**Kick-off: wall-climbing radio-controlled gecko**

Our customer distributes toys to supermarket chains across Europe. They want a radio-controlled gecko, for ages six and up, that drives up indoor walls with moving legs and lit eyes. Their returns desk opens and refurbishes faulty units, so ours must come apart with a screwdriver. We plan for 100,000 a year.

What it must do:

- Climb and steer on painted plaster, tile and glass, and run on hard floors, at 0.15 m/s or more.
- Cross seams and tape edges 0.5 mm high.
- Stay where it is on the wall if the radio signal drops.
- Run 15 minutes on the floor and at least 4 on a wall, then recharge within an hour.
- Obey the customer's 2.4 GHz hand controller at 6 m indoors.

Limits:

- With head and tail straight and the legs at their widest, no more than 400 mm long, 190 mm wide and 45 mm high.
- No more than 90 g ready to run.
- Rechargeable supply of 3.7 V nominal. The customer's charging lead gives 5 V and ends in a two-pin plug of 2.0 mm pitch.

Handling:

- Children will hold the legs while it walks, and twist them. Nothing may break or need resetting with tools.
- Children will push it across the floor, switched off, with up to 15 N.
- It will fall. It must still work after a 1 m drop onto a hard floor.
- It must pass EN 71-1 and EN 62115.

We have our own moulding hall and toolroom, spray and pad printing, ultrasonic welding, a small press shop, and hand assembly lines. Regular suppliers cover electronics assembly, motors, batteries, turned and headed metal parts, springs, die castings, rubber, converted films and foams, textiles and packaging.

Please come back with a layout and the loads behind it.

# The design

**What holds it on the wall**

I size everything at the brief's 90 g, which weighs 0.88 N. Tyres, skirts and legs add drag that I estimate at 0.48 N, so the toy needs about 1.36 N of traction. With a friction coefficient of 0.7 on a dry wall, something must press it on with 1.36 / 0.7 = 1.9 N.

Sticky feet lose their grip as they gather dust. A propeller pushing toward the wall needs no seal, but a 60 mm one would need T^1.5 / √(2ρA) = 32 W for 1.9 N, even if it were perfect. A small cell can't give that. A fan that draws air from under a skirted belly does it with far less, because pressure over an area does the work. The skirts enclose about 47 x 83 mm, or 3,900 mm². Adding 0.2 N for the skirts' own spring, I need 2.1 N, or 540 Pa.

A 28 mm impeller at 36,000 rpm has a tip speed of π x 0.028 x 600 = 53 m/s. I estimate 0.8 kPa after leaks, which gives 3.1 N. The fan motor is an 8.5 x 20 mm coreless one that draws about 1.3 A, or 4.8 W.

Legs that really walked would lift and drop the belly and break the seal. So two 20 mm wheels on a 57 mm track carry and steer the toy, and the legs only mime, with their soles 3 mm off the wall.

**A seal that rides over seams**

A rigid lip would either leak or carry the load that the tyres need. I use strips of 0.05 mm PET film, stuck on a seat that slopes at 26 degrees. Drawn free, their rounded heel reaches 0.3 mm past the wall, so their own spring closes the gap before the suction does. Beyond the heel the edge turns up by 0.9 mm, which lets it climb a 0.5 mm seam. The lowest rigid points are two skids, 0.9 mm clear on the stretched tyres while the belly is level.

**Wheels meant to hold without power**

Each wheel needs 0.88 x 10 / 2 = 4.4 mN·m for the weight and about 2.4 for drag: 6.8 in all. A 6 x 15 mm coreless motor gives 0.18 mN·m at 27,000 rpm. Plain spur stages of 3 to 1 would take four or five pairs, and the toy could roll down when the motors stop. A single-start worm on 43 teeth, then 8 teeth on 24, makes 129 to 1 in two stages. At 35 % efficiency that gives 0.18 x 129 x 0.35 = 8 mN·m at 209 rpm, or 0.22 m/s.

The worm's lead angle is 6.6 degrees. At a friction of 0.12 the friction angle is 6.8, too close to count on.

The worm runs between two thrust faces of the gear case, which spares the motor's bearings. The axle runs in greased holes in the nylon case. A 15 N push puts 7.5 N on each tyre and 75 mN·m on the axle gear. That is 12.5 N at the teeth, or 12.5 / (2.15 x 0.5 x 0.3) = 39 MPa. I make this gear in acetal and its pinion in nylon.

**Legs that let go**

A fourth motor for the legs would add mass, current and another gear train. Instead each axle carries a crank of 3.4 mm throw, and an acetal push rod takes its stroke to a rocker of 8.4 mm radius. The legs swing asin(3.4 / 8.4) = 24 degrees each way. The left drive moves the front pair and the right drive the rear pair, so steering stays free. The price is that the gait drifts out of step in turns.

A stalled wheel gives 24 mN·m, which is 7 N in the rod at mid stroke and more near dead centre. So the rocker is a sprung ring that clicks over two small ribs on the leg bar's sleeve. I set it to let go at about 45 N·mm, or 5.4 N in the rod at mid stroke, and it catches again when the legs are turned back.

The head and tail sit on the same sleeves and swing with the legs, so no walking leg runs into them. A squeezed O-ring carries the head along, and the tail's soft barrel grips directly. Both slip when forced. A head left more than 6 degrees off the middle of its bar meets the shell in the first stride and slips back.

**Shapes for the moulds**

At 100,000 a year the plastic pieces are injection moulded, with walls of about 0.65 to 1.2 mm and draft on the deep faces.

- **ABS** for chassis, shell, head and jaw, which need stiffness and a good surface.
- **Polypropylene** for the legs, which must bend in a fall. They are cored from below.
- **Polyurethane** for the tail. Silicone would droop to the floor in such an open, notched section. A keel carries the tail's weight.
- **Nylon** for leg bars, gear cases, wheels, cranks, fan frame and impeller.
- **Clear red polycarbonate** for lenses and tongue.

The tyres are pressed in silicone. The axles are cold-headed steel with two shoulders, against which crank and gear stop. The skirts are die cut and their lips formed hot.

**Current and wires**

One 170 mAh lithium polymer cell feeds everything. Fan and wheels take 1.3 + 2 x 0.25 = 1.8 A on a wall. The controller holds the fan to 1.6 A, so with both wheels stalled at 0.7 A the total is 3.0 A, for the half second before it drops them. The cell gives 3.4. Its plug is rated for 3, which leaves no margin in that half second. Charging within an hour asks for more than 1C, so I order a cell that accepts 2C and charge it at 0.26 A.

The board stands in front of the fan and the cell behind it, which balances the toy about the wheels. No two plugs on top of the board are alike. Slotted fins on the fan frame hold the passing wires clear of the moving parts, and the eyes' wires lie in a bow that takes up the head's swing.

**Putting it together**

Drives, fan unit, leg pairs and head are built on the bench. Leg bars drop on the chassis posts, then come push rods, fan, board and drives. The forks on the rods have lead-ins that find the crank pins. Cell, head and tail follow, then the plugs. The shell's two spigots differ in diameter, so it goes on one way only. Two screws from below hold it, and taking them out opens the toy. The skirts go on last and can be replaced from outside.

**Check against the brief**

- **Size:** met. About 350 x 169 x 39 mm of the 400 x 190 x 45 allowed, with the width taken at mid stroke, where the legs are widest.
- **Mass:** I aim at 70 g, but my estimates for the pieces add up to about 80. Under 90 either way; to be weighed.
- **Speed:** met by calculation, 0.22 m/s against 0.15. Torque is 8 against 6.8 mN·m, and tight skirts would eat most of that margin.
- **Grip:** 3.1 N estimated against 2.1 needed. To be tested on each surface.
- **Seams:** to be tested. The skids clear by 0.9 mm when the toy is level, but on a wall its weight can tip the lower one into contact. Its steep flanks would catch on an edge, so it needs a sloping nose. The leak while crossing is also open.
- **Signal loss:** wheels stop and the fan runs on. To be tested, since the worm may not lock; if it creeps, it needs a smaller lead angle. A flat cell would mean a fall, perhaps onto a child standing below. So a tilt sensor on the board tells the controller which way is down, and when the cell's voltage shows that a minute's charge is left, the toy drives there by itself. From 2.5 m up that takes 2.5 / 0.22 = 11 seconds. If a shelf or a picture bars the way, it can still fall. That hazard stays open; the safety assessment must say what protects a child below. The voltage at which it sets off and the drive down are to be tested.
- **Running time:** met by calculation on the floor, where 0.17 / 0.5 A is 20 minutes. On a wall 0.17 / 1.8 A is 5.7, or 4.7 without the minute held back for the drive down, but a cell gives less at over 10C. If this one can't give 5 x 1.8 / 60 = 0.15 Ah there, it must grow.
- **Charging:** not shown. 0.17 / 0.26 A is 39 minutes before the current's taper, which the cell's charging curve must give. 2C would allow 0.34 A. The two-pin socket has the 2.0 mm pitch.
- **Radio at 6 m:** to be tested.
- **Forced legs:** the release torque is an estimate, to be tested for wear. Bending or twisting a leg any other way loads its bar and screw, which I have yet to work out.
- **15 N push:** to be tested. The axle gear's teeth see 39 MPa; the nylon pinion and the pressed joints on the axle carry the same load. Damp nylon yields near 45, so the pinion needs its own sum. To pass 75 mN·m the axle needs knurls, which aren't in the model yet.
- **1 m drop:** to be tested.
- **EN 71-1 and EN 62115:** to be tested. The inlet's slots are at most 2.3 mm wide.
- **Opening:** met for the shell, drives, fan unit, board and legs, which are screwed on. A gear case opens only once its pressed crank is pulled off, so a faulty drive is replaced whole. That misses the brief unless the customer agrees, which I must ask.

The weakest spot is the seal. The stretched tyres lift the belly by 0.2 mm and use up most of the skirts' preload, so tyre diameter needs close control. On a wall the weight also tips the toy about its axles. If the lower skid touches, the upper skirt's seat end rises by about 0.9 x 42 / 54 = 0.7 mm, and suction alone must keep the film down there. It has 0.6 mm to close, but 0.8 kPa bends the film's free 3.5 mm by only about 0.3. The skids must stand lower or the preload grow, and that needs testing first.

design.py (build123d, millimetres) builds the pieces and their assembly, and ends with product, the parts list, where each made piece names the folder of its shop programs. Its other words: bodies: what moves as one, the first standing still; joins: how the copies of a body hold; joints: a tree, each at 0 in the pose drawn; stops: copies that meet at the end of a range; loops: pins that close a linkage; couples: gears, screws, belts and cables; rolls: how it runs on the floor; cables: drawn only; order: each copy with the way it comes from, and how far; show: about six seconds of the product at work; along: threaded on before the wire is fixed; yearly: how many are made in a year; spec: the ratings, loads, sizes and flows of such a product; drives: what moves each axis. Part 1 of 3:

FILE: design.py
"""Wall-climbing radio-controlled gecko. The head points to -y, its left is +x, and the origin lies on the floor under the fan."""
import functools
import math

from build123d import *


WALL, SKIN, RIB, THIN = 0.9, 0.9, 1.0, 0.7  # ABS walls; shell and head; ribs; nylon walls
DRAFT = 1.0
PLAY = 0.2  # between moulded faces that run on each other
GRIP, SHAFT_GRIP, GLUE = 0.08, 0.01, 0.06  # interference on the axles' knurls and on cans, and under the motor shafts' knurls; play of glued seats
LEAD = 0.3  # lead-in chamfers
SCREW_D, SCREW_HEAD_D, SCREW_L, LONG_SCREW_L = 1.7, 3.2, 5, 7  # pan-head tapping screws
FLANGE_D, FLANGE_SCREW_L, SCREW_PITCH = 4.5, 4, 0.64  # the flange-head ones on the rockers
PILOT_D, PILOT_DEPTH, CLEAR_D, BOSS_D, WELL_D, LUG_T = 1.35, 4.4, 1.9, 3.5, 3.7, 1.2
DOWEL_D, DOWEL_H = 2.8, 0.6  # collars round the screws, which locate what is screwed on
FOOT_T = LUG_T + DOWEL_H

# Axes
PIVOT_Y = 76  # legs with head at -, legs with tail at +
WHEEL_D, WHEEL_W, TRACK = 20, 4, 57
AXLE_Z = WHEEL_D / 2
THROW, LEVER = 3.4, 8.4  # of crank and rocker: the legs swing 24 degrees each way
CRANK_POSES = (5, 24)  # left and right, degrees past the rear dead centre
ROD_SHIFTS = [THROW * math.cos(math.radians(pose)) for pose in CRANK_POSES]
FRONT_POSE = math.degrees(math.asin(ROD_SHIFTS[0] / LEVER))
REAR_POSE = -math.degrees(math.asin(ROD_SHIFTS[1] / LEVER))
TAIL_POSE, TAIL_SWING, NECK_SWING, NECK_TO_LEG = 10, 35.3, 30, 42.6

# Heights
BELLY_Z, FLOOR = 1.8, 0.9
DECK_Z = BELLY_Z + FLOOR
SOLE_Z = 3  # underside of the legs, and the hem of the shell
NECK_Z, NECK_TOP_Z, ARCH_Z, VISOR_Z = 14.3, 20, 14.8, 20.8

# Pivots. A post of the chassis carries a leg bar's sleeve, and that the head or the tail; the shell plugs into the post's top
POST_D, POST_Z, SLEEVE_D, PIVOT_DRAFT = 5.8, 20.2, 7.6, 0.55  # diameters at the top
SPIGOT_Z, SPIGOTS = 16.4, [(-PIVOT_Y, 3.4, 8.3), (PIVOT_Y, 3.8, 6.9)]  # y, diameter and depth of the screw's hole: unequal, so that the shell goes on one way only
BARREL_Z, BARREL_D = 11.6, 9.8  # of head and tail
RING_D, RING_CORD, RING_SQUEEZE, GLAND_Z = 7.5, 1, 0.13, 18.7  # the O-ring by which the front sleeve carries the head along

# Back shell. Rows: y, height of the ridge, x and z of the roof's edge, x and z of the shoulder, x at the hem.
BACK = [(-72, 25, 9.5, 23.4, 14.4, 20.4, 15.2), (-60, 28, 11.5, 25.9, 18.8, 21.4, 20), (-48, 31, 14.3, 28.2, 23, 22.2, 24.6),
        (-36, 33.4, 17.4, 30, 26.6, 23, 28.6), (-24, 35.1, 19.8, 31.2, 29.2, 24, 31.4), (-12, 36.1, 21.2, 31.8, 30.9, 24.6, 33.2),
        (0, 36.4, 21.8, 31.6, 31.6, 24.6, 33.8), (16, 35.2, 21.5, 30.2, 30.6, 23.6, 32.6), (34, 31.8, 19.5, 27, 27, 21, 28.8)]
HAUNCH = [(16, 36.9, 23, 31.8, 32, 25.4, 33.8), (28, 35.2, 22, 30.2, 30.8, 24.4, 32.6), (40, 32.9, 20, 28.2, 28.2, 23.4, 29.8),
          (52, 30.2, 17, 26.2, 24.2, 22.4, 25.6), (64, 27.2, 13.5, 24.2, 19.4, 21.2, 20.6)]
RUMP = [(46, 30.2, 15, 26.4, 22.6, 22.4, 23.6), (60, 27.6, 14, 24.6, 19, 22, 20), (74, 25.4, 12.5, 23, 16, 21.4, 17), (90, 23.2, 11, 21.4, 13.5, 20.4, 14.5)]
COLLAR = [(-90, 23.6, 11.6, 21.7, 12.8, 20.6, 13.4), (-76, 26, 13.2, 23.6, 14.4, 22.4, 15), (-61, 28.8, 18.6, 25.2, 19.8, 24, 20.6)]
NOSE_R = 11.4
# Plans of the shell's panels, on the left half
BACK_PLAN = [(-4, -70), (40, -70), (40, 33), (-4, 33)]
HAUNCH_PLAN = [(-4, 26), (5, 25.6), (13, 21.4), (20, 27.5), (38, 21), (38, 61), (22, 60), (12.6, 57.4), (6.4, 54.3), (0.8, 50), (-4, 50)]
RUMP_PLAN = [(-4, 47), (26, 47), (26, 58), (17.5, 64), (12.6, 70.5), (10.6, 77), (-4, 77)]
COLLAR_PLAN = [(-4, -77.7), (24, -77.7), (24, -70.5), (13, -67.6), (9, -64.4), (-4, -65.8)]
FLANK_PLAN = [(20.6, -48), (36, -44), (38, -16.5), (28, -17.2), (22.4, -39)]
SHOULDER_PLATE = [(11.2, -34.1), (16.2, -41.8), (23.9, -39.5), (28.4, -16.2), (20.5, -3.6), (7, 14.5), (4.8, 9.1), (20, -17), (11.7, -22.5)]
HIP_PLATE = [(-4, 27), (5.4, 26.6), (13, 22.8), (20.8, 32), (12.4, 55.6), (10.4, 46.5), (13.2, 34.5), (8.8, 30.7), (-4, 30.5)]
SPINE_PANEL = [(-4, -64), (6, -63), (7.6, -47), (6, -36), (8.4, -33.5), (7.4, -24), (6, -12), (4, 5), (-4, 5)]
CROOK_PANEL = [(8.4, -21), (11, -24), (20.6, -17.6), (14.4, -6), (12.6, -10.5), (7.4, -10.5)]
CREST = [(-4, 5), (1.4, 5), (4.6, 8.6), (6.4, 14.4), (3.4, 19), (-4, 19)]
CREST_TAIL = [(-4, 17), (4.6, 17), (1.6, 25), (-4, 25)]
SADDLE = [(-4, 41), (1, 41), (9.6, 46.6), (11.4, 55.4), (6.6, 53.2), (1, 49), (-4, 49)]
RUMP_PLATE = [(4, 52), (16, 54), (14.6, 61.4), (11.2, 66.4), (8.8, 64)]
GRILLE_FRAME = [(21.4, 1.5), (20.6, 23.4), (11.6, 16)]
GRILLE_SLOTS = [((19.2, 7.6), (17.6, 9.4)), ((19.3, 11.6), (15.7, 13)), ((19.1, 15.4), (14.6, 16)), ((19, 19.4), (17.6, 19))]
GILL_SLOTS = [((8.2, -59.6), (13.8, -62.2)), ((8.9, -54.6), (15.3, -58.1)), ((9.6, -49.6), (16.5, -53.8))]
SPINE_SLOT, COLLAR_SLOT = ((8.8, -44), (7.6, -36.5)), ((9.5, -73), (10.3, -71.2))
HIP_WINDOW = [(6.6, 32), (8.2, 31.8), (12, 35), (9.6, 44.6), (6.4, 38)]
NOSE_SLOT_R, NOSE_SLOT_ANGLE, SLOT_W = 8, 28, 1.7
TEETH_Y = [-61, -51.5, -43.5, -36.6, -30, -23.2, -16, -9, -2.4, 4.4]
HIP_TEETH_Y = [32, 37, 42, 48]
TOOTH_W, TOOTH_H, PLATE_H, PANEL_H = 4.2, 1.9, 1.3, 0.5
MEDALLION, MEDALLION_SIZE = (17.9, -30.3), (4.9, 7.2)
MEDALLION_RINGS = [(0.9, -1.2), (0, 0.6), (-0.6, 0.6), (-1, 0.05), (-1.3, 0.05), (-2, 0.7), (-3.2, 1), (-3.5, 1.35), (-4.4, 1.5)]  # a rim, a groove and a low dome
MEDALLION_ROOM = [(-1.2, -1.4), (-2.3, -0.25), (-4.2, 0.35)]
STRAKES = [(BACK, -9, 14, 14.5), (HAUNCH, 28, 47, 11.5)]  # rows, from y, to y, top
CHEEK_RIB = (-66, -46, 18.4)
GUSSET = [(-44.6, 0), (-38.6, 0), (-45, 18)]  # y, z: the wedge behind each front arch
HEM = [(-100, VISOR_Z), (-76.3, VISOR_Z), (-76, ARCH_Z), (-48.4, ARCH_Z), (-45, SOLE_Z), (44.2, SOLE_Z), (47, ARCH_Z), (68, ARCH_Z), (72, VISOR_Z), (100, VISOR_Z)]

# Head, about its pivot. Levels: z, then half the outline from snout to nape.
SKULL = [(10.4, (0, -59.6), (6.3, -57.2), (11.6, -48.6), (16.2, -39.2), (20, -29.8), (21.2, -22.3), (16.8, -15.5), (0, -12.7)),
         (14, (0, -59.2), (5.9, -56.8), (10.8, -48.3), (14.6, -39.1), (18.5, -29.8), (20.7, -22.2), (16.4, -15.7), (0, -12.9)),
         (17.5, (0, -57.6), (4.9, -55.4), (9.2, -47.6), (12.4, -38.8), (16.2, -29.8), (19.2, -22.2), (15.5, -16.1), (0, -13.3)),
         (21, (0, -51.5), (4.4, -49.8), (7.6, -44.8), (10.7, -37.8), (14.3, -29.5), (16.8, -22.3), (13.8, -16.8), (0, -14.1)),
         (24.5, (0, -43.8), (4, -42.8), (7.3, -40), (9.9, -35.6), (12.6, -29), (13.9, -22.8), (11.4, -18), (0, -15.7)),
         (27.9, (0, -35), (3, -34.7), (6, -33.8), (8.5, -31.5), (10, -28), (10.1, -23.6), (8, -20.6), (0, -19))]
LIP_Z = SKULL[0][0]
BRIDGE = [(2.3, -55.6, 19.7), (4.4, -53.6, 20.3), (5.8, -45.5, 24.5), (4.9, -57, 16.8), (1.6, -58.1, 16.8), (4.5, -56, 15.5), (7.9, -46, 19.5), (2.5, -33.6, 28.3), (4.2, -33.8, 27.6), (2, -36, 20)]
SHIELD = [(1.1, -51, 22.9), (4.3, -44.2, 26), (1.6, -52, 21.2), (5.1, -44.3, 24.3), (2.4, -39.5, 26.3), (1, -45, 22)]
CROWN = [(2.5, -33.8, 28.6), (5.6, -22.8, 29.9), (3.6, -34.4, 27.2), (7, -22.6, 27.6), (6.8, -17.4, 26.2), (7.6, -17, 24), (2, -30, 25)]
BROW = [(6.6, -33, 30), (8.6, -22.6, 30), (6.8, -43.6, 23.6), (8.8, -32.2, 29.6), (10.8, -24.6, 29), (6.2, -39, 27.4), (4.4, -34, 26.8), (6.6, -21.6, 27.6), (8.9, -42.6, 20), (6.6, -44.2, 21), (12.2, -20, 23.6), (13.8, -25, 23), (7, -32, 20)]
PLATE_ROOMS = [[(1.3, -48.5, 22.8), (3.3, -44.2, 24.8), (1.9, -39.5, 25.3), (1.5, -48.7, 18), (3.6, -44.2, 18), (2.2, -39.2, 18)],
               [(1.8, -32.8, 27.7), (4.7, -23.3, 28.8), (5.1, -20.6, 26.9), (2, -33, 24), (5.3, -20.4, 24)]]  # cored out under shield and crown
EYE, EYE_WAY = (12.6, -32.2, 20.3), (0.84, -0.33, 0.43)
EYE_D, EYE_RISE, EYE_RING_D, EYE_WALL, SOCKET_FLARE = 12.4, 2.6, 17, 1.1, 21
EAR, EAR_WAY, EAR_D = (20.2, -21.2, 15.3), (0.94, 0.11, 0.33), 5
CHEEK_VENTS = [[(8.9, -46), (9.5, -44.4), (11.6, -44.8), (10.8, -46.4)], [(7.5, -50.2), (8.3, -47.6), (9.8, -47.9)]]
NOSTRIL = [(2.6, -56.9), (4.4, -55.9), (3.3, -54.9)]
NAPE_Y, NAPE_TOP_Z, HORN = -20, 23.4, (11, -8.4)
NECK_RIB_X, NECK_RIB = 2.8, [(-3, 12.2), (-9, 12.2), (-24, 21)]  # the lower edge (y, z) of two ribs from the barrel into the skull
MOUTH_W, MOUTH_Z = 10, 12.8
JAW_LEVELS = [(5.4, -3.4), (6.8, -0.5), (9, 1.05), (13, 1.35)]  # z, and how far outside the lip
JAW_RIM = [(-80, 10.7), (-58.6, 10.7), (-57.2, 9.6), (-46, 9.8), (-36, 10.2), (-29, 10.6), (-25.8, 12.4), (-22.6, 9), (-22, 0)]
JAW_SCREWS, JAW_RIB_Z, JAW_PILOT_DEPTH = [(-48.5, 15), (-26.5, 21.6)], 9.2, 6.8  # y and top of each pillar
TONGUE_Y, TONGUE_PEG_D = -54, 2
LED_D, LED_DEPTH = 3, 4.9  # a standard 3 mm lamp, its flange this far behind the eye ring

# Legs, about the pivot of their bar. Rows: distance along the limb, half width, height of the top.
LIMB_Z, TOE_Z, LEG_WALL = 6.4, 4.6, 0.75  # widest lines; wall
LEG_ROOT = (17.5, -3)
FRONT_LEG = dict(bend=(33.8, 7), disc=(33.8, 7), wrist=(60.4, -5.3), foot=-41, size=1.05,
                 upper=[(0, 5.5, 12), (5, 6.1, 13.1), (10, 6, 13.4), (14, 5.2, 12.7), (17.5, 3.8, 11.1)],
                 lower=[(2, 3.9, 11.3), (6, 5.5, 13.3), (11, 5.9, 13.7), (18, 5.3, 12.7), (25, 4.1, 10.9)])
REAR_LEG = dict(bend=(34.4, -8.8), disc=(32.4, -6.3), wrist=(51.2, 21.3), foot=33, size=0.95,
                upper=[(0, 5.4, 11.8), (6, 6.1, 12.6), (12, 6.3, 12.8), (18, 5.8, 12.3)],
                lower=[(0, 5.9, 12.4), (10, 6.3, 13), (21, 5.4, 12.2), (31, 4, 10.6)])
ARMOUR_H, ELBOW_D, ELBOW_Z, KNEE_D, WRIST_D, WRIST_Z = 0.4, 11, 14.4, 13.4, 13.8, 11.8
TOE_LENGTHS, TOE_SPREAD, BEAD_D, PAD_D = [19, 20, 22, 20.4, 19.2], 45, 3.8, 6.6
SHIN_GROOVES, SHIN_RIDGE = [13, 18.5, 23], [(6, 2.2), (28.6, 1.5), (28.6, 2.7), (6, 3.9)]
BAR_W, BAR_T, BAR_HUB_D, SOCKET_Z = 3.2, 4, 6, 4.8  # the last is the floor of the socket for a leg's boss
BAR_Z = SOLE_Z + BAR_T
SHORT_RIB, LONG_RIB = [(0, BAR_Z), (4.6, BAR_Z), (4.2, 9.3), (2.7, 10.9), (0, 11.3)], (3.2, 8)  # in a leg's root: a side view; lengths at foot and roof
CLIP_T, CLIP_H, CLIP_GAP, CLIP_GRIP = 0.9, 4.5, 25, 0.1  # the rocker's sprung ring and its opening's half angle
DETENT, DETENT_FLANK = 0.25, 45  # the ribs that it catches on
ARM_W, ARM_T, ROCKER_PIN_D, EYE_T = 3.6, 1.3, 2.9, 2.4  # the last is the height of the push rod's eye
ROCKER_PIN_Z = BAR_Z + ARM_T + EYE_T + 2 * PLAY

# Tail, about its pivot. Rows: y, half width, z of the lower edge, z of the top.
TAIL = [(6, 8.4, 6.2, 19.5), (16, 10.6, 6, 20.2), (31, 10.8, 6, 20.4), (46, 10.3, 5.4, 19.2), (61, 9.6, 4.6, 17.2), (76, 8.8, 4.2, 15.6),
        (91, 7.9, 5, 15.4), (106, 6.9, 8.4, 17.6), (121, 5.7, 14.8, 22.6), (136, 4, 24.4, 30.4)]
TAIL_NOTCHES, NOTCH_W, TAIL_WALL = [18 + 14.8 * k for k in range(8)], 1.7, 0.65
TAIL_ROOT = [(6.6, 12.8), (15, 6)]  # y, z: where the lower edge rises to the pivot
TAIL_TIP = [(0, 0), (1, -0.5), (1.7, -1.5)]  # the blunt end: how far past the last row, and how far grown
RIVET_D, TAB, TRIM_H, HEM_H, HEM_T = 2.2, (1.2, 6), 0.25, 2.2, 0.12  # on each segment: a rivet, a tab beside the spine, and a hem
KEEL_T, KEEL_DEPTHS = 0.7, (0.72, 0.3)  # the keel's share of the depth at root and tip
ROOT_WEB, ROOT_ROOM, ROOT_TOP_Z = [(2.8, 3), (1.8, 7), (0.65, 14)], [(1.05, 5.3), (0.7, 7), (0.3, 9.4)], 19.15  # half plans of the web from barrel to keel
TAIL_GRIP, TAIL_BAND = 0.15, 2  # of the barrel on the rear sleeve

# Wheel drive, the left one; the right one is the same, turned half round the fan
MODULE, AXLE_TEETH, PINION_TEETH, SHIFT, BACKLASH, GEAR_GAP, GEAR_WEB = 0.5, 24, 8, 0.45, 0.12, 0.25, 1
WORM_MODULE, WORM_WHEEL_TEETH, WORM_PITCH_D, WORM_BACKLASH, GEAR_W = 0.3, 43, 2.6, 0.08, 1.4  # one start, 6.6 degrees of lead; 129 to 1 in all
BEARING_PLAY, PIN_D, PIN_L = 0.1, 1, 6
DIMPLE_AT, DIMPLE_D, DIMPLE_DEPTH = (2.4, 0), 1.8, 0.5  # keeps the idler's gate below its running face
CENTRES = MODULE * (AXLE_TEETH + PINION_TEETH) / 2 - BEARING_PLAY  # the load opens them by 0.15, which leaves a contact ratio of 1.15
IDLER_ANGLE = 6
IDLER = (CENTRES * math.cos(math.radians(IDLER_ANGLE)), AXLE_Z + CENTRES * math.sin(math.radians(IDLER_ANGLE)))  # y, z
MOTOR_D, MOTOR_L, MOTOR_SHAFT_D, MOTOR_SHAFT_L, MOTOR_Y = 6, 15, 0.8, 5, 13
WORM_Y, WORM_Z = 5, IDLER[1] + (WORM_MODULE * WORM_WHEEL_TEETH + WORM_PITCH_D) / 2
THRUST_D, THRUST_PLAY, WORM_LAND = 1.5, 0.1, 0.4  # the worm's plain ends bear on the case before the motor's 0.3 of end float is used up
WORM_L = MOTOR_Y - RIB - THRUST_PLAY - WORM_Y
SPLIT_X, CASE_DEPTH, COVER_DEPTH = 21.4, 3.3, 0.9  # where case and cover meet, and their rooms
CASE_WALL, COVER_LUG, GEAR_ROOM, BEARING_BOSS = 0.7, 1.6, 0.25, 0.4
KNURL_H, KNURL_L, KNURL_TEETH = 0.04, 3, 10  # on the motors' shafts
CASE_TOP = CASE_DEPTH + CASE_WALL
CASE_SCREWS, CRADLES_Y = [(2.1, 18.7), (17.4, 12.4)], (14.6, 26)
CASE_NOOKS = [(3.4, 16.4), (15.2, 14.1)]  # filled between each screw's lug and the walls
SEAT_Z = 7  # shoulders of the chassis's low bosses
CASE_FEET = [(-9.7, SEAT_Z), (31.2, WORM_Z - CASE_DEPTH - CASE_WALL)]  # y, z
FOOT_X = SPLIT_X + CASE_TOP / 2
AXLE_X, CRANK_T, CRANK_PIN_D, CRANK_HUB_D, HUB_D, AXLE_CHAMFER = 17.3, 1.8, 2, 3.8, 3.8, 0.15
CRANK_SEAT_D, AXLE_D, WHEEL_SEAT_D = 1.2, 1.5, 2
AXLE_STEPS = [(CRANK_SEAT_D, CRANK_T), (AXLE_D, SPLIT_X + CASE_DEPTH - PLAY - AXLE_X), (WHEEL_SEAT_D, 12.5)]  # diameter, and where it ends: crank and gear stop on the shoulders
AXLE_L = AXLE_STEPS[-1][1]
WHEEL_HUB_X = SPLIT_X + CASE_TOP + BEARING_BOSS + PLAY
RIM_D, TYRE_BEAD, BEAD_W, TYRE_STRETCH, WEB_HOLES, WEB_HOLE_D = 16.8, 0.4, 0.6, 0.25, 5, 4
ROD_X, ROD_T, SPINE_Y, SPINE_Z = 16.35, 1.5, 14.3, 4.2  # the rod's upright part
FORK_Z, FORK_LEAD, PRONG_W, HEEL_W, HEEL_Z = 14.4, 1.7, 2.6, 1.2, 5  # its fork, with the lead-in on top and a heel under the crank
ROD_W, ROD_Z0, ROD_Z1, RAMP_Y, ROD_EYE_X = 3.2, 5.4, 6.8, (-56, -65), (7.6, 8.6)  # its flat part, with the eye
STRIP_X, ROD_RISE = ROD_X + (ROD_W - ROD_T) / 2, BAR_Z + ARM_T + PLAY - ROD_Z0
ROD_PATH = [(STRIP_X, -13), (STRIP_X, -42), (7.4, -63), (7.4, 2.6 - PIVOT_Y)]
ROD_GUIDE_Y, ROD_KEEPER_Y, ROD_RIB_Y, GUIDE_PLAY = -36.5, 10.5, -16, 0.13

# Fan and suction floor
FAN_MOTOR_D, FAN_MOTOR_L, FAN_SHAFT_D, FAN_SHAFT_L = 8.5, 20, 1, 5
IMPELLER_D, BLADES, BLADE_Z0, BLADE_Z1, EYE_OF_FAN_D = 28, 9, 3.2, 7.1, 13
BACK_PLATE_T = 1.2  # at the hub, tapering to the rim, so that the blades do not dish it into the frame's roof at speed
HOUSING_R, HOUSING_STRETCH, HOUSING_Z, FAN_TUBE_Z = 15.1, 3, 10, 15.5
FAN_MOTOR_Z = HOUSING_Z
FAN_GRIP = 0.18  # on the can, as moulded: the nylon seat widens with damp and with the motor's heat
FAN_SCREWS = [(12, -17), (-12, 17)]
COMB_X, COMB_W, COMB_Z0, COMB_Z1 = 7.6, 1.1, 12, 15  # the slots that hold the wires
INLET_RINGS, INLET_SPOKES, GUARD_R, GUARD_Z = [(1.6, 3.9), (4.8, 7)], 6, 16, 1  # the spokes run on under the belly as ribs
SKIRT_X, SKIRT_Y, SKIRT_T, SKIRT_SEAT, SKIRT_ANGLE = 19, 37, 0.05, 1.5, 26
LIP_R, LIP_ANGLE, LIP_L, SKIRT_PRESS = 2, 35, 1, 0.3  # the skirt's round heel is drawn free, into the wall that it presses on; its edge stands 1 above the heel
SKIRT_W = (BELLY_Z + SKIRT_PRESS - SKIRT_T - (LIP_R + SKIRT_T) * (1 - math.cos(math.radians(SKIRT_ANGLE)))) / math.sin(math.radians(SKIRT_ANGLE))  # as far as the heel
SKID_Y, SKID_Z, WAFFLE_Y, WAFFLE_X, WAFFLE_H = 54, 0.7, (21, 27, 33), (-15, -7.5, 0, 7.5, 15), 0.5
TONGUE_RIB_X, TONGUE_RIB_Z, TONGUE_RIBS_Y, POST_PAD = 2.6, 5.6, [(-53, -71.2), (49, 68.6)], (66, 7, 1.3)  # under each post's root: from y, width, z
DECK = [(4.4, 76), (5.4, 60), (12, 51), (24.4, 43), (27.2, 36), (30, 24), (31.8, 12), (32.4, 0)]  # one quarter of the floor
DECK_RIM_Z, DECK_RIM_Y, BEAM_X, BEAM_Y, BEAM_Z, BEAM_W = 4.2, 42, 30, 19.8, ROD_Z1, 1.2

# Cell and board
CELL, CELL_Y, PAD, PAD_R, CELL_WALL_Z = (17, 27, 6), 34.5, (12, 20, 1), 1.5, 10
BOARD_X, BOARD_Y0, BOARD_Y1, BOARD_T, BOARD_Z, BOARD_R = 16.5, -53.7, -20, 0.8, 9.4, 1.5
BOARD_SCREWS, BOARD_HOLE_D = [(-11.5, -23.4), (11.6, -40), (2.4, -51.3)], 2  # the charging socket stands between the last two
BOARD_PINS, BOARD_PIN_D, PIN_HOLE_D, BOARD_REST = [(-14.6, -40.8), (-2.5, -25.9)], 1, 1.1, (7.6, -20.9)
# Sockets: poles, pitch, drill, width past the end poles, depth in front of and behind the poles, height. No two plugs on the board are alike
JST_EH, JST_PH = (2, 2.5, 1, 2.5, 2.2, 1.6, 6), (2, 2, 0.75, 1.95, 2.8, 1.7, 6)
PICOBLADE, PICOBLADE_3, PICOBLADE_4 = [(count, 1.25, 0.5, 1.5, 1.15, 2.05, 4.2) for count in (2, 3, 4)]
SOCKETS = {"cell": (JST_EH, (3.7, -22.8), 0), "fan": (JST_PH, (11.6, -22.8), 0), "right": (PICOBLADE_3, (-13.6, -29), 90),
           "left": (PICOBLADE, (-13.6, -35.4), 90), "eyes": (PICOBLADE_4, (-13.6, -45.6), 90)}
CHARGE_AT, SWITCH_AT, AERIAL_AT = (6.6, -46.6), (-4, -48.4), (14.6, -48.8)
SWITCH, SWITCH_PITCH, SWITCH_DRILL, KNOB, KNOB_TRAVEL = (10, 2.5, 6.4), 2.54, 0.8, (1.5, 1.5, 2), 2
TILT_SENSOR, TILT_AT = (2, 2, 1), (0, -36)


def slope(degrees):
    return math.tan(math.radians(degrees))


def polar(r, degrees, origin=(0, 0)):
    return origin[0] + r * math.cos(math.radians(degrees)), origin[1] + r * math.sin(math.radians(degrees))


def between(rows, at):
    """The row at a place between the given ones."""
    a, b = next(((a, b) for a, b in zip(rows, rows[1:]) if at <= b[0]), rows[-2:])
    return [u + (v - u) * (at - a[0]) / (b[0] - a[0]) for u, v in zip(a, b)]


def grown(points, by):
    """A polygon with its sides moved outward; by is one distance, or one for each side."""
    corners = [Vector(*p) for p in points]
    sides = [(b - a).normalized() for a, b in zip(corners, corners[1:] + corners[:1])]
    way = math.copysign(1, sum(a.cross(b).Z for a, b in zip(corners, corners[1:] + corners[:1])))
    by = by if isinstance(by, list) else [by] * len(points)
    moved = []
    for k, corner in enumerate(corners):
        a, b, turn = sides[k - 1], sides[k], sides[k - 1].cross(sides[k]).Z
        shift = (a * by[k] - b * by[k - 1]) / turn if abs(turn) > 1e-6 else Vector(b.Y, -b.X) * by[k]
        moved.append(tuple(corner + shift * way)[:2])
    return moved


def stacked(points, levels):
    """A polygon carried through levels of (z, how far grown)."""
    return Solid.make_loft([Wire.make_polygon([(*p, z) for p in grown(points, by)]) for z, by in levels], ruled=True)


def drafted(points, z0, z1, by=0.0, draft=DRAFT):
    """A polygon at z0 that narrows toward z1."""
    return stacked(points, [(z0, by), (z1, by - abs(z1 - z0) * slope(draft))])


def block(x0, x1, y0, y1, z0, z1, draft=DRAFT):
    return drafted([(x0, y0), (x1, y0), (x1, y1), (x0, y1)], z0, z1, draft=draft)


def across(profile, x0=-100, x1=100):
    """A (y, z) profile drawn along x."""
    return Solid.extrude(Face(Wire.make_polygon([(x0, *p) for p in profile])), (x1 - x0, 0, 0))


def turned(profile, at=(0, 0)):
    """An (r, z) profile turned about an upright axis."""
    return Solid.revolve(Face(Wire.make_polygon([(r, 0, z) for r, z in profile])), 360, Axis.Z).moved(Location((*at, 0), 37))


def peg(d, z0, z1, at=(0, 0), draft=DRAFT, lead=0.0):
    """A round boss or core pin, d across at z0 and widening toward z1; lead chamfers the end at z0 (negative: flares it)."""
    step = math.copysign(abs(lead), z1 - z0)
    end = [(d / 2 - lead, z0), (d / 2, z0 + step)] if lead else [(d / 2, z0)]
    return turned([(0, z0), *end, (d / 2 + abs(z1 - z0) * slope(draft), z1), (0, z1)], at)


def pilot(z, way, at, depth=PILOT_DEPTH):
    """The cored hole for a tapping screw that enters at z."""
    return peg(PILOT_D, z, z + way * depth, at, -0.55, -0.2)


def collar(z, at):
    """The spigot on a boss whose shoulder is at z."""
    return peg(DOWEL_D, z + DOWEL_H, z - 0.1, at, 0, 0.2)


def counterbore(z, at):
    """The seat for that spigot, in a foot whose underside is at z."""
    return peg(DOWEL_D + 0.1, z, z + DOWEL_H + 0.1, at, 0, -0.15)


def post_r(z):
    return POST_D / 2 + (POST_Z - z) * slope(PIVOT_DRAFT)


def sleeve_r(z):
    return SLEEVE_D / 2 + (NECK_TOP_Z - z) * slope(PIVOT_DRAFT)


def slot(a, b, w):
    along = (Vector(*b) - Vector(*a)).normalized() * (w / 2)
    side, a, b = Vector(-along.Y, along.X), Vector(*a), Vector(*b)
    return Wire([Edge.make_line(a + side, b + side), Edge.make_three_point_arc(b + side, b + along, b - side),
                 Edge.make_line(b - side, a - side), Edge.make_three_point_arc(a - side, a - along, a + side)])


def upright(wire, z0, z1):
    return Solid.extrude(Face(wire), (0, 0, z1 - z0)).moved(Location((0, 0, z0)))


def outline(points):
    return Wire.make_polygon([(*p, 0) for p in points])


def sector(r, half, middle=-90):
    return [(0, 0), *[polar(r, middle + half * k / 2) for k in range(-2, 3)]]


def both_sides(points):
    return [*points, *[(-p[0], *p[1:]) for p in reversed(points) if p[0]]]


def faceted(points):
    return ConvexPolyhedron(points, mode=Mode.PRIVATE).solid()


def along(a, b):
    return Location((*a, 0), math.degrees(math.atan2(b[1] - a[1], b[0] - a[0])))


# ---------------------------------------------------------------- back shell

def rib_line(row):
    _, ridge, xa, za, xb, zb, hem = row
    return [(0, ridge), (xa, za), (xb, zb), (hem + (hem - xb) * SOLE_Z / (zb - SOLE_Z), 0)]


def carapace(rows, by):
    """The left half of a ridged, shouldered body through rows, its skin moved outward by a distance."""
    wires = []
    for k, row in enumerate(rows):
        before, after = rows[max(k - 1, 0)], rows[min(k + 1, len(rows) - 1)]
        line = [Vector(*p) for p in rib_line(row)]
        drift = [(Vector(*q) - Vector(*p)) / (after[0] - before[0]) for p, q in zip(rib_line(before), rib_line(after))]
        lean = [(b - a).normalized().cross((u + v) / 2).Z for a, b, u, v in zip(line, line[1:], drift, drift[1:])]
        ridge, edge, shoulder, hem, foot = [Vector(x, row[0], z) for x, z in grown([*rib_line(row), (0, 0)], [by * math.hypot(1, s) for s in lean] + [0, 0])]
        crown = [Edge.make_three_point_arc(a, (a + b) / 2 + Vector(a.Z - b.Z, 0, b.X - a.X) * 0.018, b) for a, b in ((ridge, edge), (edge, shoulder))]
        wires.append(Wire([*crown, Edge.make_line(shoulder, hem), Edge.make_line(hem, foot), Edge.make_line(foot, ridge)]))
    return Solid.make_loft(wires)


def roof_z(rows, x, y):
    return between(rib_line(between(rows, y))[:3], abs(x))[1] + 0.15


def bevelled(rows, points, lift, by):
    """The sloping flanks of a plate whose top, lift above the roof, has that plan."""
    tops = [roof_z(rows, max(x, 0), y) + lift for x, y in points]
    wide, narrow = grown(points, by + 1.5), grown(points, by - 0.6)
    rings = [[(*p, -1) for p in wide], [(*p, z - 3.5) for p, z in zip(wide, tops)], [(*p, z + 1.4) for p, z in zip(narrow, tops)], [(*p, 45) for p in narrow]]
    return Solid.make_loft([Wire.make_polygon(ring) for ring in rings], ruled=True)


def plate(rows, points, lift, by=0.0):
    return (carapace(rows, lift + by) & bevelled(rows, points, lift, by)).solid()


def hide(by):
    """The left half of the shell's armour as one solid, moved outward by a distance."""
    def panel(rows, plan, lift=0.0, end=None):
        fence = stacked(plan, [(-1, by + 0.7), (41, by - 0.6)])
        if end:
            fence += peg(2 * (NOSE_R + by - 0.6), 41, -1, (0, end), 1.8)
        return (carapace(rows, lift + by) & fence).solid()
    return panel(BACK, BACK_PLAN) + [panel(COLLAR, COLLAR_PLAN, end=-PIVOT_Y), panel(HAUNCH, HAUNCH_PLAN), panel(RUMP, RUMP_PLAN, end=PIVOT_Y),
                                     panel(BACK, FLANK_PLAN, 0.8), plate(BACK, SHOULDER_PLATE, PLATE_H, by), plate(BACK, SPINE_PANEL, PANEL_H, by), plate(BACK, CREST, 2.1, by),
                                     plate(BACK, CROOK_PANEL, PANEL_H + 0.15, by), plate(BACK, GRILLE_FRAME, PANEL_H, by), plate(HAUNCH, HIP_PLATE, 0.9, by),
                                     *[carapace(rows, PANEL_H + by) & across(grown([(a - 1.5, -1), (b + 0.6, -1), (b, z), (a + 2, z)], [0, by, by, by]), 20, 40) for rows, a, b, z in STRAKES]]


def spine_tooth(rows, y0, y1):
    """The left half of one tooth of the spine."""
    z0, z1, w = roof_z(rows, 0, y0), roof_z(rows, 0, y1), TOOTH_W / 2
    corners = [(w + 0.5, y0 - 0.5, z0 - 1), (w + 0.4, y1 + 0.4, z1 - 1), (w - 0.8, y0 + 0.6, z0 + TOOTH_H + 0.3), (w - 0.2, y0 + 0.3, z0 + 1.2), (w - 0.9, y1, z1 + 0.9)]
    return faceted(corners + [(0, y, z) for _, y, z in corners])


def tooth_room(rows, y0, y1):
    """What is cored out of it"""
    z0, z1, w = roof_z(rows, 0, y0), roof_z(rows, 0, y1), TOOTH_W / 2 - SKIN
    corners = [(w + 0.7, y0, z0 - 2), (w + 0.5, y1 - 0.4, z1 - 2), (w - 0.4, y0 + 1.35, z0 + TOOTH_H - 0.9), (w, y0 + 1.15, z0 + 0.6), (w - 0.3, y1 - 0.8, z1 + 0.05)]
    return faceted(corners + [(0, y, z) for _, y, z in corners])


def medallion(rings):
    """The oval boss on a shoulder plate, or the room under it. Rings: how far grown, and height."""
    x, y = MEDALLION
    face = [Vector(x + u, y + v, roof_z(BACK, x + u, y + v) + PLATE_H) for u, v in ((-4, 0), (4, 0), (0, -6), (0, 6))]
    place = Plane(Vector(x, y, roof_z(BACK, x, y) + PLATE_H), x_dir=face[1] - face[0], z_dir=(face[1] - face[0]).cross(face[3] - face[2]))
    ovals = [Wire([Edge.make_ellipse(MEDALLION_SIZE[0] + by, MEDALLION_SIZE[1] + 1.3 * by, place.offset(z))]) for by, z in rings]
    return Solid.make_loft(ovals, ruled=True)


def below_hem():
    return across([*HEM, (HEM[-1][0], -30), (HEM[0][0], -30)])


def shell_bosses():
    """Two screw bosses that plug into the pivot posts, each with four ribs that keep head or tail down; ribs that stand on the chassis's beams, and one that keeps the fan motor in."""
    r, bosses = BARREL_D / 2, []
    ribs = [block(-a, a, -b, b, POST_Z + 0.1, 30, -PIVOT_DRAFT) for a, b in ((r, WALL / 2), (WALL / 2, r))]
    for y, d, depth in SPIGOTS:
        boss = peg(d, SPIGOT_Z, 30, draft=PIVOT_DRAFT, lead=LEAD) + ribs - pilot(SPIGOT_Z, 1, (0, 0), depth)
        bosses.append(boss.moved(Location((0, y, 0), 180)))
    feet = [block(BEAM_X - 1.8, 36, y - WALL / 2, y + WALL / 2, BEAM_Z, 30, -0.55) for y in (BEAM_Y, -BEAM_Y)]
    return bosses + feet + [block(-1.5, 1.5, 2.3, 2.3 + WALL, FAN_MOTOR_Z + FAN_MOTOR_L + 0.3, 40, -DRAFT)]


@functools.cache
def make_back_shell():
    with BuildSketch(Plane.XY.offset(VISOR_Z + 0.2), mode=Mode.PRIVATE) as vents:
        for a, b in GILL_SLOTS:
            with Locations(along(a, b) * Location((math.dist(a, b) / 2, 0))):
                RectangleRounded(math.dist(a, b) + 0.6, SLOT_W, 0.3)
        add([Face(slot(a, b, SLOT_W)) for a, b in (*GRILLE_SLOTS, COLLAR_SLOT)])
        add([Face(slot(*SPINE_SLOT, 1.1)), Face(outline(HIP_WINDOW))])
        SlotArc(Edge.make_circle(NOSE_SLOT_R, Plane((0, -PIVOT_Y, 0)), 270 - NOSE_SLOT_ANGLE, 270 + NOSE_SLOT_ANGLE), SLOT_W)
    y0, y1, top = CHEEK_RIB
    rump_top = between(RUMP, PIVOT_Y)[1]
    teeth = [(rows, *ends) for rows, places in ((BACK, TEETH_Y), (HAUNCH, HIP_TEETH_Y)) for ends in zip(places, places[1:])]
    with BuildPart() as shell:
        add(hide(0))
        # Raised plates, spine, cheek rib and gusset
        add([plate(BACK, CREST_TAIL, 1.1), plate(HAUNCH, SADDLE, PANEL_H), plate(RUMP, RUMP_PLATE, PANEL_H)])
        add([medallion(MEDALLION_RINGS), *[spine_tooth(*tooth) for tooth in teeth],
             carapace(BACK, 0.4) & across([(y0 - 2, -1), (y1 + 0.6, -1), (y1, top + 2), (y0, top)], 12, 40), carapace(BACK, 1.3) & across(GUSSET, 22, 40)])
        # The room inside, with its bosses
        add(hide(-SKIN) + [medallion(MEDALLION_ROOM), *[tooth_room(*tooth) for tooth in teeth]] - shell_bosses(), mode=Mode.SUBTRACT)
        # Hem, vents for the fan's air, and the dimple over the tail's pivot
        dimple = turned([(0, -0.7), (2.2, -0.7), (2.8, 1), (0, 1)]).moved(Location((0, PIVOT_Y, rump_top), (-8, 0, 0)))
        add([below_hem() - shell_bosses(), dimple, *[Solid.extrude(face, (0, 0, 20)) for face in vents.sketch.faces()]], mode=Mode.SUBTRACT)
        mirror(about=Plane.YZ)
    return shell.part


# ---------------------------------------------------------------- head

def contour(z, points):
    return Wire([Edge.make_spline([Vector(*p, z) for p in points[::-1] + both_sides(points)[len(points):][::-1]], periodic=True, parameters=list(range(2 * len(points) - 1)))])


def widened(points, by):
    """Half an outline with each point moved outward by its distance."""
    ring = [Vector(*p) for p in both_sides(points)]
    ways = [(ring[k + 1] - ring[k]).normalized() + (ring[k] - ring[k - 1]).normalized() for k in range(len(points))]
    return [(round(x + d * way.normalized().Y, 6), y - d * way.normalized().X) for (x, y), way, d in zip(points, ways, by)]


def skull(by):
    wires = []
    for k, (z, *points) in enumerate(SKULL):
        below, above = SKULL[max(k - 1, 0)], SKULL[min(k + 1, len(SKULL) - 1)]
        out = [Vector(*q) - Vector(*p) for p, q in zip(points, widened(points, [1] * len(points)))]
        lean = [(Vector(*a) - Vector(*b)).dot(n) / (above[0] - below[0]) for a, b, n in zip(below[1:], above[1:], out)]
        if k == len(SKULL) - 1:
            wires.append(contour(z + by, widened(points, [by * (math.hypot(1, s) - s) for s in lean])))
        else:
            wires.append(contour(z + by * (k == 0), widened(points, [by * math.hypot(1, s) for s in lean])))
    return Solid.make_loft(wires)


def eye_plane(side):
    way = Vector(side * EYE_WAY[0], *EYE_WAY[1:]).normalized()
    return Plane((side * EYE[0], *EYE[1:]), x_dir=Vector(0, 0, 1).cross(way), z_dir=way)


def eye_socket(side, depth):
    r, flare = EYE_RING_D / 2 + 0.2 * depth, 5
    return turned([(0, -depth), (r, -depth), (r + flare, flare * slope(SOCKET_FLARE) - depth), (r + flare, 8), (0, 8)]).moved(eye_plane(side).location)


def neck(by):
    """The collar behind the skull and the tongue that reaches the pivot."""
    collar = drafted(both_sides([(9.6, -19), (HORN[0] - 0.6, -12), HORN, (8.6, -6.6)]), NECK_Z + 3 * by, NAPE_TOP_Z + by, by)
    collar -= peg(2 * (NOSE_R + 0.6 - by), NECK_TOP_Z + by, NAPE_TOP_Z + 1)
    return collar + drafted(both_sides([(7.6, -10), (7.3, -2), (7.1, 1.2 - 3 * by)]), NECK_Z + 3 * by, NECK_TOP_Z + by, by)


def head_room():
    return skull(-SKIN) - [eye_socket(side, EYE_WALL) for side in (1, -1)] + [neck(-SKIN), *[faceted(both_sides(room)) for room in PLATE_ROOMS]]


def below_lip():
    return across([(-80, LIP_Z), (NAPE_Y - 1.5, LIP_Z), (NAPE_Y + 1, NECK_Z), (30, NECK_Z), (30, -20), (-80, -20)])


def mouth():
    return stacked(both_sides([(MOUTH_W / 2, -65), (MOUTH_W / 2, -54)]), [(LIP_Z - 1, 0.9), (MOUTH_Z, -0.3)])


def head_bosses():
    """The bosses for the jaw's screws."""
    return [peg(BOSS_D, z, 32, (0, y)) - pilot(z, 1, (0, y), JAW_PILOT_DEPTH) for y, z in JAW_SCREWS]


def gland_r():
    return SLEEVE_D / 2 + RING_CORD * (1 - RING_SQUEEZE)


def neck_barrel():
    """The barrel, thicker round the O-ring's gland, and two deep ribs that lead a blow on the snout into it."""
    r, wide = BARREL_D / 2, gland_r() + WALL
    barrel = turned([(0, BARREL_Z), (r, BARREL_Z), (r + 0.1, GLAND_Z - 1.4), (wide, GLAND_Z - 0.7), (wide + 0.03, NECK_TOP_Z - SKIN + 0.1), (wide, NECK_TOP_Z), (0, NECK_TOP_Z)])
    within = skull(-SKIN / 2) + [neck(-SKIN / 2), block(-5, 5, -20, 0, BARREL_Z, NECK_Z, 0), faceted(both_sides(PLATE_ROOMS[1])).moved(Location((0, 0, SKIN / 2)))]
    side = across([*NECK_RIB, (NECK_RIB[-1][0] - 0.3, 30), (NECK_RIB[0][0], 30)]) & within
    return [barrel, *[side & block(x - WALL / 2, x + WALL / 2, -30, 0, BARREL_Z, 30, -PIVOT_DRAFT) for x in (NECK_RIB_X, -NECK_RIB_X)]]


def neck_bore():
    low, high, gland = sleeve_r(BARREL_Z) + PLAY / 2, sleeve_r(GLAND_Z) + PLAY / 2, gland_r()
    return turned([(0, BARREL_Z), (low + LEAD, BARREL_Z), (low, BARREL_Z + LEAD), (high, GLAND_Z), (gland, GLAND_Z), (gland, NECK_TOP_Z - LEAD), (gland + LEAD, NECK_TOP_Z), (0, NECK_TOP_Z)])


def head_vents():
    return [upright(outline([(side * x, y) for x, y in vent]), LIP_Z - 1, 25) for vent in (*CHEEK_VENTS, NOSTRIL) for side in (1, -1)]


def eye_hole(side):
    return Solid.make_cylinder(EYE_D / 2 + 0.05, EYE_WALL + 1, eye_plane(side).offset(-EYE_WALL - 0.3))


@functools.cache
def make_head():
    sides = (1, -1)
    with BuildPart() as head:
        add(skull(0))
        add([faceted(corners) for corners in (both_sides(BRIDGE), both_sides(SHIELD), both_sides(CROWN), BROW, [(-x, y, z) for x, y, z in BROW])])
        add(neck(0))
        add([eye_socket(side, 0) for side in sides], mode=Mode.SUBTRACT)
        # Eye rings and ears
        ring = turned([(0, -0.5), (EYE_D / 2 + 2.3, -0.5), (EYE_D / 2 + 0.35, 0.3), (0, 0.3)])
        ear = turned([(0, -0.1), (0.9, -0.1), (1.3, -0.35), (EAR_D / 2 - 0.4, -0.35), (EAR_D / 2 + 0.8, 0.4), (0, 0.4)])
        add([ring.moved(eye_plane(side).location) for side in sides])
        add([ear.moved(Plane((side * EAR[0], *EAR[1:]), z_dir=(side * EAR_WAY[0], *EAR_WAY[1:])).location) for side in sides], mode=Mode.SUBTRACT)
        # The room inside; mouth, eyes and vents
        add(head_room() - head_bosses() + [eye_hole(side) for side in sides], mode=Mode.SUBTRACT)
        add([below_lip(), mouth(), *head_vents()], mode=Mode.SUBTRACT)
        # The pivot
        add(neck_barrel())
        add(neck_bore(), mode=Mode.SUBTRACT)
    return head.part


def jaw_bowl(by):
    lip = list(SKULL[0][1:])
    levels = [(JAW_LEVELS[0][0] - by, JAW_LEVELS[0][1] + 0.3 * by), *[(z - by * (z == JAW_LEVELS[-1][0]), out + by * s) for (z, out), s in zip(JAW_LEVELS[1:], (1.9, 1.25, 1.15))]]
    return Solid.make_loft([contour(z, widened(lip, [out] * len(lip))) for z, out in levels])


def above_jaw():
    return across([*JAW_RIM, (30, 0), (30, 40), (JAW_RIM[0][0], 40)])


def pillar_wells():
    return [peg(WELL_D, z - LUG_T, 0, (0, y), 0.6) for y, z in JAW_SCREWS]


@functools.cache
def make_jaw():
    floor = JAW_LEVELS[0][0] + WALL / 2
    with BuildPart() as jaw:
        add(jaw_bowl(0))
        # The room inside, with a rib across each screw pillar
        add(jaw_bowl(-WALL) - [block(-25, 25, y - RIB / 2, y + RIB / 2, floor, JAW_RIB_Z, 0.6) for y, _ in JAW_SCREWS], mode=Mode.SUBTRACT)
        add(above_jaw(), mode=Mode.SUBTRACT)
        # Screw pillars and the tongue's peg
        add([peg(WELL_D + 2 * WALL, z, floor, (0, y), 0.6) for y, z in JAW_SCREWS])
        add(pillar_wells() + [peg(CLEAR_D, z + 1, 0, (0, y), 0) for y, z in JAW_SCREWS], mode=Mode.SUBTRACT)
        add([peg(3, LIP_Z + 0.4, floor, (0, TONGUE_Y)), peg(TONGUE_PEG_D, LIP_Z + 2.2, LIP_Z, (0, TONGUE_Y), 0, LEAD)])
    return jaw.part


@functools.cache
def make_tongue():
    with BuildPart() as tongue:
        with BuildSketch(Plane.XY.offset(LIP_Z + 0.4)):
            with Locations((0, TONGUE_Y - 2.2)):
                Ellipse(MOUTH_W / 2 - 0.6, 4.2)
        extrude(amount=MOUTH_Z - LIP_Z - 0.5)
        fillet(tongue.edges().group_by(Axis.Z)[-1], 0.9)
        add(peg(TONGUE_PEG_D + GLUE, LIP_Z + 0.4, MOUTH_Z, (0, TONGUE_Y), 0, -0.15), mode=Mode.SUBTRACT)
    return tongue.part


@functools.cache
def make_eye_lens():
    r, seat = EYE_D / 2, -EYE_WALL
    with BuildPart() as lens:
        with BuildSketch(Plane.XZ):
            with BuildLine():
                RadiusArc((0, EYE_RISE + 0.3), (r, 0.3), (r * r + EYE_RISE ** 2) / (2 * EYE_RISE))
                # Flange and the lamp's socket
                Polyline((r, 0.3), (r, seat), (r + 0.6, seat), (r + 0.6, seat - 1), (r - 1.2, seat - 1), (r - 1.25, -0.1), (2.7, 1.2), (2.6, 1 - LED_DEPTH),
                         (LED_D / 2 + 0.2, 1 - LED_DEPTH), ((LED_D + GLUE) / 2, 1.2 - LED_DEPTH), ((LED_D + GLUE) / 2, 3.7 - LED_DEPTH), (1.3, 1.4), (0, 1.7), (0, EYE_RISE + 0.3))
            make_face()
        revolve(axis=Axis.Z)
    return lens.part


# ---------------------------------------------------------------- legs

def limb(rows, mid, by=0.0):
    """An oval limb along x, widest at the height mid."""
    return Solid.make_loft([Wire([Edge.make_ellipse(top - mid + by, half + by + 0.001, Plane((x, 0, mid), (0, 0, -1), (1, 0, 0)))]) for x, half, top in rows])


def limb_room(rows, mid, x0, x1):
    """What is cored out of a limb from below, between x0 and x1."""
    wires = []
    for k in range(5):
        x, half, top = between(rows, x0 + (x1 - x0) * k / 4)
        w, top = half * math.sqrt(1 - ((mid - SOLE_Z) / (top - mid)) ** 2) - LEG_WALL, top - LEG_WALL
        lean, spring = (0.2, 0, 0, 0, -0.2)[k], top - w + 0.17
        a, b, c, d = Vector(x - lean, w + 0.03, SOLE_Z - 1), Vector(x, w - 0.14, spring), Vector(x, 0.14 - w, spring), Vector(x - lean, -w - 0.03, SOLE_Z - 1)
        peak = Vector(x + lean * (top - spring) / (spring - SOLE_Z + 1), 0, top)
        wires.append(Wire([Edge.make_line(a, b), Edge.make_three_point_arc(b, peak, c), Edge.make_line(c, d), Edge.make_line(d, a)]))
    return Solid.make_loft(wires)


def armour(rows, plan, lift=ARMOUR_H):
    """A plate that lies on a limb within a plan."""
    return (limb(rows, LIMB_Z, lift) & stacked(plan, [(0, -0.4), (LIMB_Z, 0), (16, -0.6)])).solid()


def toe_rows(length, size):
    return [(4, 2.3 * size, 8.6), (8, 2.4 * size, 8.6), (length - 8, 3.15 * size, 8.9), (length - 4.2, 3.7 * size, 9), (length - 0.6, 2.8 * size, 7.7)]

def toe(length, size):
    """A club with a pad and a bead at its tip, and a tab at its root."""
    club = limb(toe_rows(length, size), TOE_Z) - across([(length - 0.4, 0), (length - 0.9, TOE_Z), (length - 2.3, 10), (30, 10), (30, 0)], -5, 5).rotate(Axis.Z, -90)
    r = PAD_D * size / 2
    rim = [Edge.make_three_point_arc((r - 1.8, 0, SOLE_Z - 0.4), (r, 0, TOE_Z), (r - 0.9, 0, 5.8)), *Wire.make_polygon([(r - 0.9, 0, 5.8), (0, 0, 5.8), (0, 0, SOLE_Z - 0.4), (r - 1.8, 0, SOLE_Z - 0.4)], close=False).edges()]
    pad = Solid.revolve(Face(Wire(rim)), 360, Axis.Z).moved(Location((length - 0.3, 0, 0), 180))
    bead = Solid.make_sphere(BEAD_D * size / 2, angle1=-30).moved(Location((length - 0.2, 0, 5.7), 180))
    tab = drafted([(5, -1), (11, -0.9), (11, 0.9), (5, 1)], 8.1, 9, draft=12)
    return club + pad + bead + tab


def foot(size):
    r = WRIST_D * size / 2
    whole = turned([(0, 2), (r - 0.6, 2), (r, TOE_Z), (r, LIMB_Z), (r - 0.1, WRIST_Z - 1.4), (r - 1.3, WRIST_Z), (0, WRIST_Z)])
    whole += peg(1.15 * r, WRIST_Z + 0.8, WRIST_Z - 0.2, (-1.1, 0), 20)
    for half, y0, y1 in ((1.35, -3, 3), (1.75, -4.2, -2.5), (1.75, 2.5, 4.2)):
        a, b = Vector(3 - half, y0 * size, WRIST_Z - 0.1), Vector(3 + half, y0 * size, WRIST_Z - 0.1)
        down = Vector(0, 0, -1.7)
        roll = Wire([Edge.make_three_point_arc(a, (a + b) / 2 + Vector(0, 0, half), b), *Wire.make_polygon([b, b + down, a + down, a], close=False).edges()])
        whole += Solid.extrude(Face(roll), (0, (y1 - y0) * size, 0))
    return whole + [toe(length * size, size).rotate(Axis.Z, (2 - k) * TOE_SPREAD) for k, length in enumerate(TOE_LENGTHS)]


def foot_rooms(size):
    r = WRIST_D * size / 2 - 1.1
    grooves = [limb_room(toe_rows(length * size, size), TOE_Z, r + 1.6, length * size - 1.9).rotate(Axis.Z, (2 - k) * TOE_SPREAD) for k, length in enumerate(TOE_LENGTHS)]
    pad = PAD_D * size / 2 - 1.35
    pads = [turned([(0, 2), (pad + 0.05, 2), (pad, TOE_Z), (0.9, 5.7), (0.5, 6.5), (0, 6.6)], polar(length * size - 0.3, (2 - k) * TOE_SPREAD)) for k, length in enumerate(TOE_LENGTHS)]
    cap = peg(WRIST_D * size / 2 - 0.3, WRIST_Z, WRIST_Z - 1, (-1.1, 0), 20)
    return [turned([(0, 2), (r + 0.03, 2), (r - 0.1, WRIST_Z - 1.4), (r - 0.65, WRIST_Z - LEG_WALL), (0, WRIST_Z - LEG_WALL)]) + [cap, *grooves, *pads]]


def elbow(at):
    """The post at an elbow or knee, with a ring and a slotted disc on top."""
    r = ELBOW_D / 2
    post = turned([(0, 2), (r - 0.8, 2), (r, LIMB_Z), (r - 0.12, ELBOW_Z - 0.3), (r - 0.4, ELBOW_Z), (r - 1.2, ELBOW_Z), (r - 1.4, ELBOW_Z - 0.5),
                   (r - 1.9, ELBOW_Z - 0.5), (r - 2.1, ELBOW_Z - 0.1), (0, ELBOW_Z - 0.1)])
    return (post - drafted([(-3.5, -0.35), (3.5, -0.35), (3.5, 0.35), (-3.5, 0.35)], ELBOW_Z, ELBOW_Z - 0.45, draft=15)).moved(Location((*at, 0), 10))


def ball(at, r):
    """A round end for a limb."""
    return Solid.make_sphere(r, angle1=-60).moved(Location((*at, LIMB_Z)))


def root_r(leg):
    return leg["upper"][0][2] - LIMB_Z + 0.15


def root_ribs(rows):
    """Four ribs from the screw boss into the wall; the long one runs along the limb's roof."""
    foot, reach = LONG_RIB
    roof = lambda x, depth: (x, between(rows, x)[2] - depth)
    long_rib = [(0, BAR_Z), (foot, BAR_Z), roof(reach, LEG_WALL + 0.2), *[roof(x, LEG_WALL / 2) for x in (reach, reach / 2, 0)]]
    thickness = block(-1, reach + 1, -RIB / 2, RIB / 2, BAR_Z, ELBOW_Z, -0.6)
    return [(upright(outline(side), -1, 1).moved(Plane.XZ.location) & thickness).rotate(Axis.Z, 90 * k) for k, side in enumerate([long_rib] + 3 * [SHORT_RIB])]


def foot_place(leg):
    return Location((*leg["wrist"], 0), leg["foot"])


@functools.cache
def left_leg(front):
    leg = FRONT_LEG if front else REAR_LEG
    upper, lower, first, second = leg["upper"], leg["lower"], along(LEG_ROOT, leg["bend"]), along(leg["bend"], leg["wrist"])
    with BuildPart() as part:
        add([limb(upper, LIMB_Z).moved(first), limb(lower, LIMB_Z).moved(second)])
        add(ball((0, 0), root_r(leg)).moved(first))
        if front:
            add(armour(upper, [(1, -9), (10, -9), (10, -1.6), (6.4, -1.6), (6.4, 1.6), (12.4, 1.6), (12.4, 9), (1, 9), (1, 3), (3.6, 1.4), (3.6, -1.4), (1, -3)], 0.6).moved(first))
            add(armour(lower, [(7, -9), (24, -9), (24, -1), (13.4, -1), (11, 2.6), (11, 9), (7, 9), (5.8, 0)]).moved(second))
        else:
            add(ball(leg["bend"], KNEE_D / 2))
            add(armour(upper, [(4, -9), (11, -9), (11, 9), (7, 9), (7, 0), (4, -2)]).moved(first))
            edges = [6.5, *SHIN_GROOVES, 28]
            add([armour(lower, [(x0 + 0.4, -9), (x1 - 0.4, -9), (x1 - 0.4, 1), (x0 + 0.4, 1.4)]).moved(second) for x0, x1 in zip(edges, edges[1:])])
            add(armour(lower, SHIN_RIDGE, 0.55).moved(second))
        add(elbow(leg["disc"]))
        add(foot(leg["size"]).moved(foot_place(leg)))
        add(Solid.make_box(200, 200, 10, Plane((-50, -100, SOLE_Z - 10))), mode=Mode.SUBTRACT)
        # Cored from below
        add(limb_room(upper, LIMB_Z, 0, upper[-1][0] - 1).moved(first), mode=Mode.SUBTRACT)
        add(limb_room(lower, LIMB_Z, lower[0][0] + 1.2, lower[-1][0] - 3).moved(second), mode=Mode.SUBTRACT)
        add([room.moved(foot_place(leg)) for room in foot_rooms(leg["size"])], mode=Mode.SUBTRACT)
        add(turned([(0, 2), (4, 2), (3.75, 9.3), (2.4, 10.7), (0, 11.2)], LEG_ROOT), mode=Mode.SUBTRACT)
        add(peg(ELBOW_D - 3.3, ELBOW_Z - 1.3, 2, leg["disc"], 1.5), mode=Mode.SUBTRACT)
        if not front:
            add(turned([(0, 2), (5.1, 2), (4.85, 9.6), (2.8, 11.7), (0, 12.3)], leg["bend"]), mode=Mode.SUBTRACT)
        # The notch that keys it on its bar, and the screw boss, which plugs into the bar's hub while its ribs stand on it
        with Locations((LEG_ROOT[0] - 4, LEG_ROOT[1], SOLE_Z)):
            Box(8, BAR_W + 0.1, 2 * BAR_T, mode=Mode.SUBTRACT)
        add([peg(BOSS_D, SOCKET_Z, 11.35, LEG_ROOT, lead=0.2), *[rib.moved(first) for rib in root_ribs(upper)]])
        add(pilot(SOCKET_Z, 1, LEG_ROOT, LONG_SCREW_L - LUG_T + 0.5), mode=Mode.SUBTRACT)
    return part.part


def right_leg(front):
    with BuildPart() as part:
        add(mirror(left_leg(front), Plane.YZ, mode=Mode.PRIVATE))
    return part.part


def make_front_left_leg():
    return left_leg(True)


def make_front_right_leg():
    return right_leg(True)


def make_rear_left_leg():
    return left_leg(False)


def make_rear_right_leg():
    return right_leg(False)


# ---------------------------------------------------------------- tail

def tail_body(by, drop=0.0):
    """A round-backed ridge through the tail's rows, moved outward by a distance."""
    wires = []
    for k, row in enumerate(TAIL):
        before, after = TAIL[max(k - 1, 0)], TAIL[min(k + 1, len(TAIL) - 1)]
        y, half, low, top = between(TAIL, row[0] + by * (k == len(TAIL) - 1))
        flare, rise = [math.hypot(1, (after[n] - before[n]) / (after[0] - before[0])) for n in (1, 3)]
        half, top, low = half + by * flare, top + by * rise, low - drop
        knee = low + drop + 0.25 * (top - low - drop)
        left, right = [[Vector(s * half, y, low), Vector(s * (half - 0.15), y, knee), Vector(s * 0.66 * half, y, knee + 0.66 * (top - knee))] for s in (1, -1)]
        back = Edge.make_spline([left[1], left[2], Vector(0, y, top), right[2], right[1]], parameters=[0, 1.1, 2, 2.9, 4])
        wires.append(Wire([Edge.make_line(left[0], left[1]), back, Edge.make_line(right[1], right[0]), Edge.make_line(right[0], left[0])]))
    return Solid.make_loft(wires)


def tail_strip(half, height, low, y0, y1):
    """A strip that follows the tail; low gives its underside from a row."""
    rows = [between(TAIL, y0), *TAIL[1:-1], between(TAIL, y1)]
    return Solid.make_loft([Wire.make_polygon([(x, r[0], z) for x, z in both_sides([(half(r) + 0.2 * (height > 0), low(r)), (half(r) - 0.15 * (height > 0), r[3] + height)])]) for r in rows])


def tail_notch(y, side):
    inner, w = side * (1.3 + 0.09 * between(TAIL, y)[1]), NOTCH_W / 2
    return upright(outline([(inner, y - 1.6 - w), (side * 13, y + 1.4 - w), (side * 13, y + 1.4 + w), (inner, y - 1.6 + w)]), 0, 32)
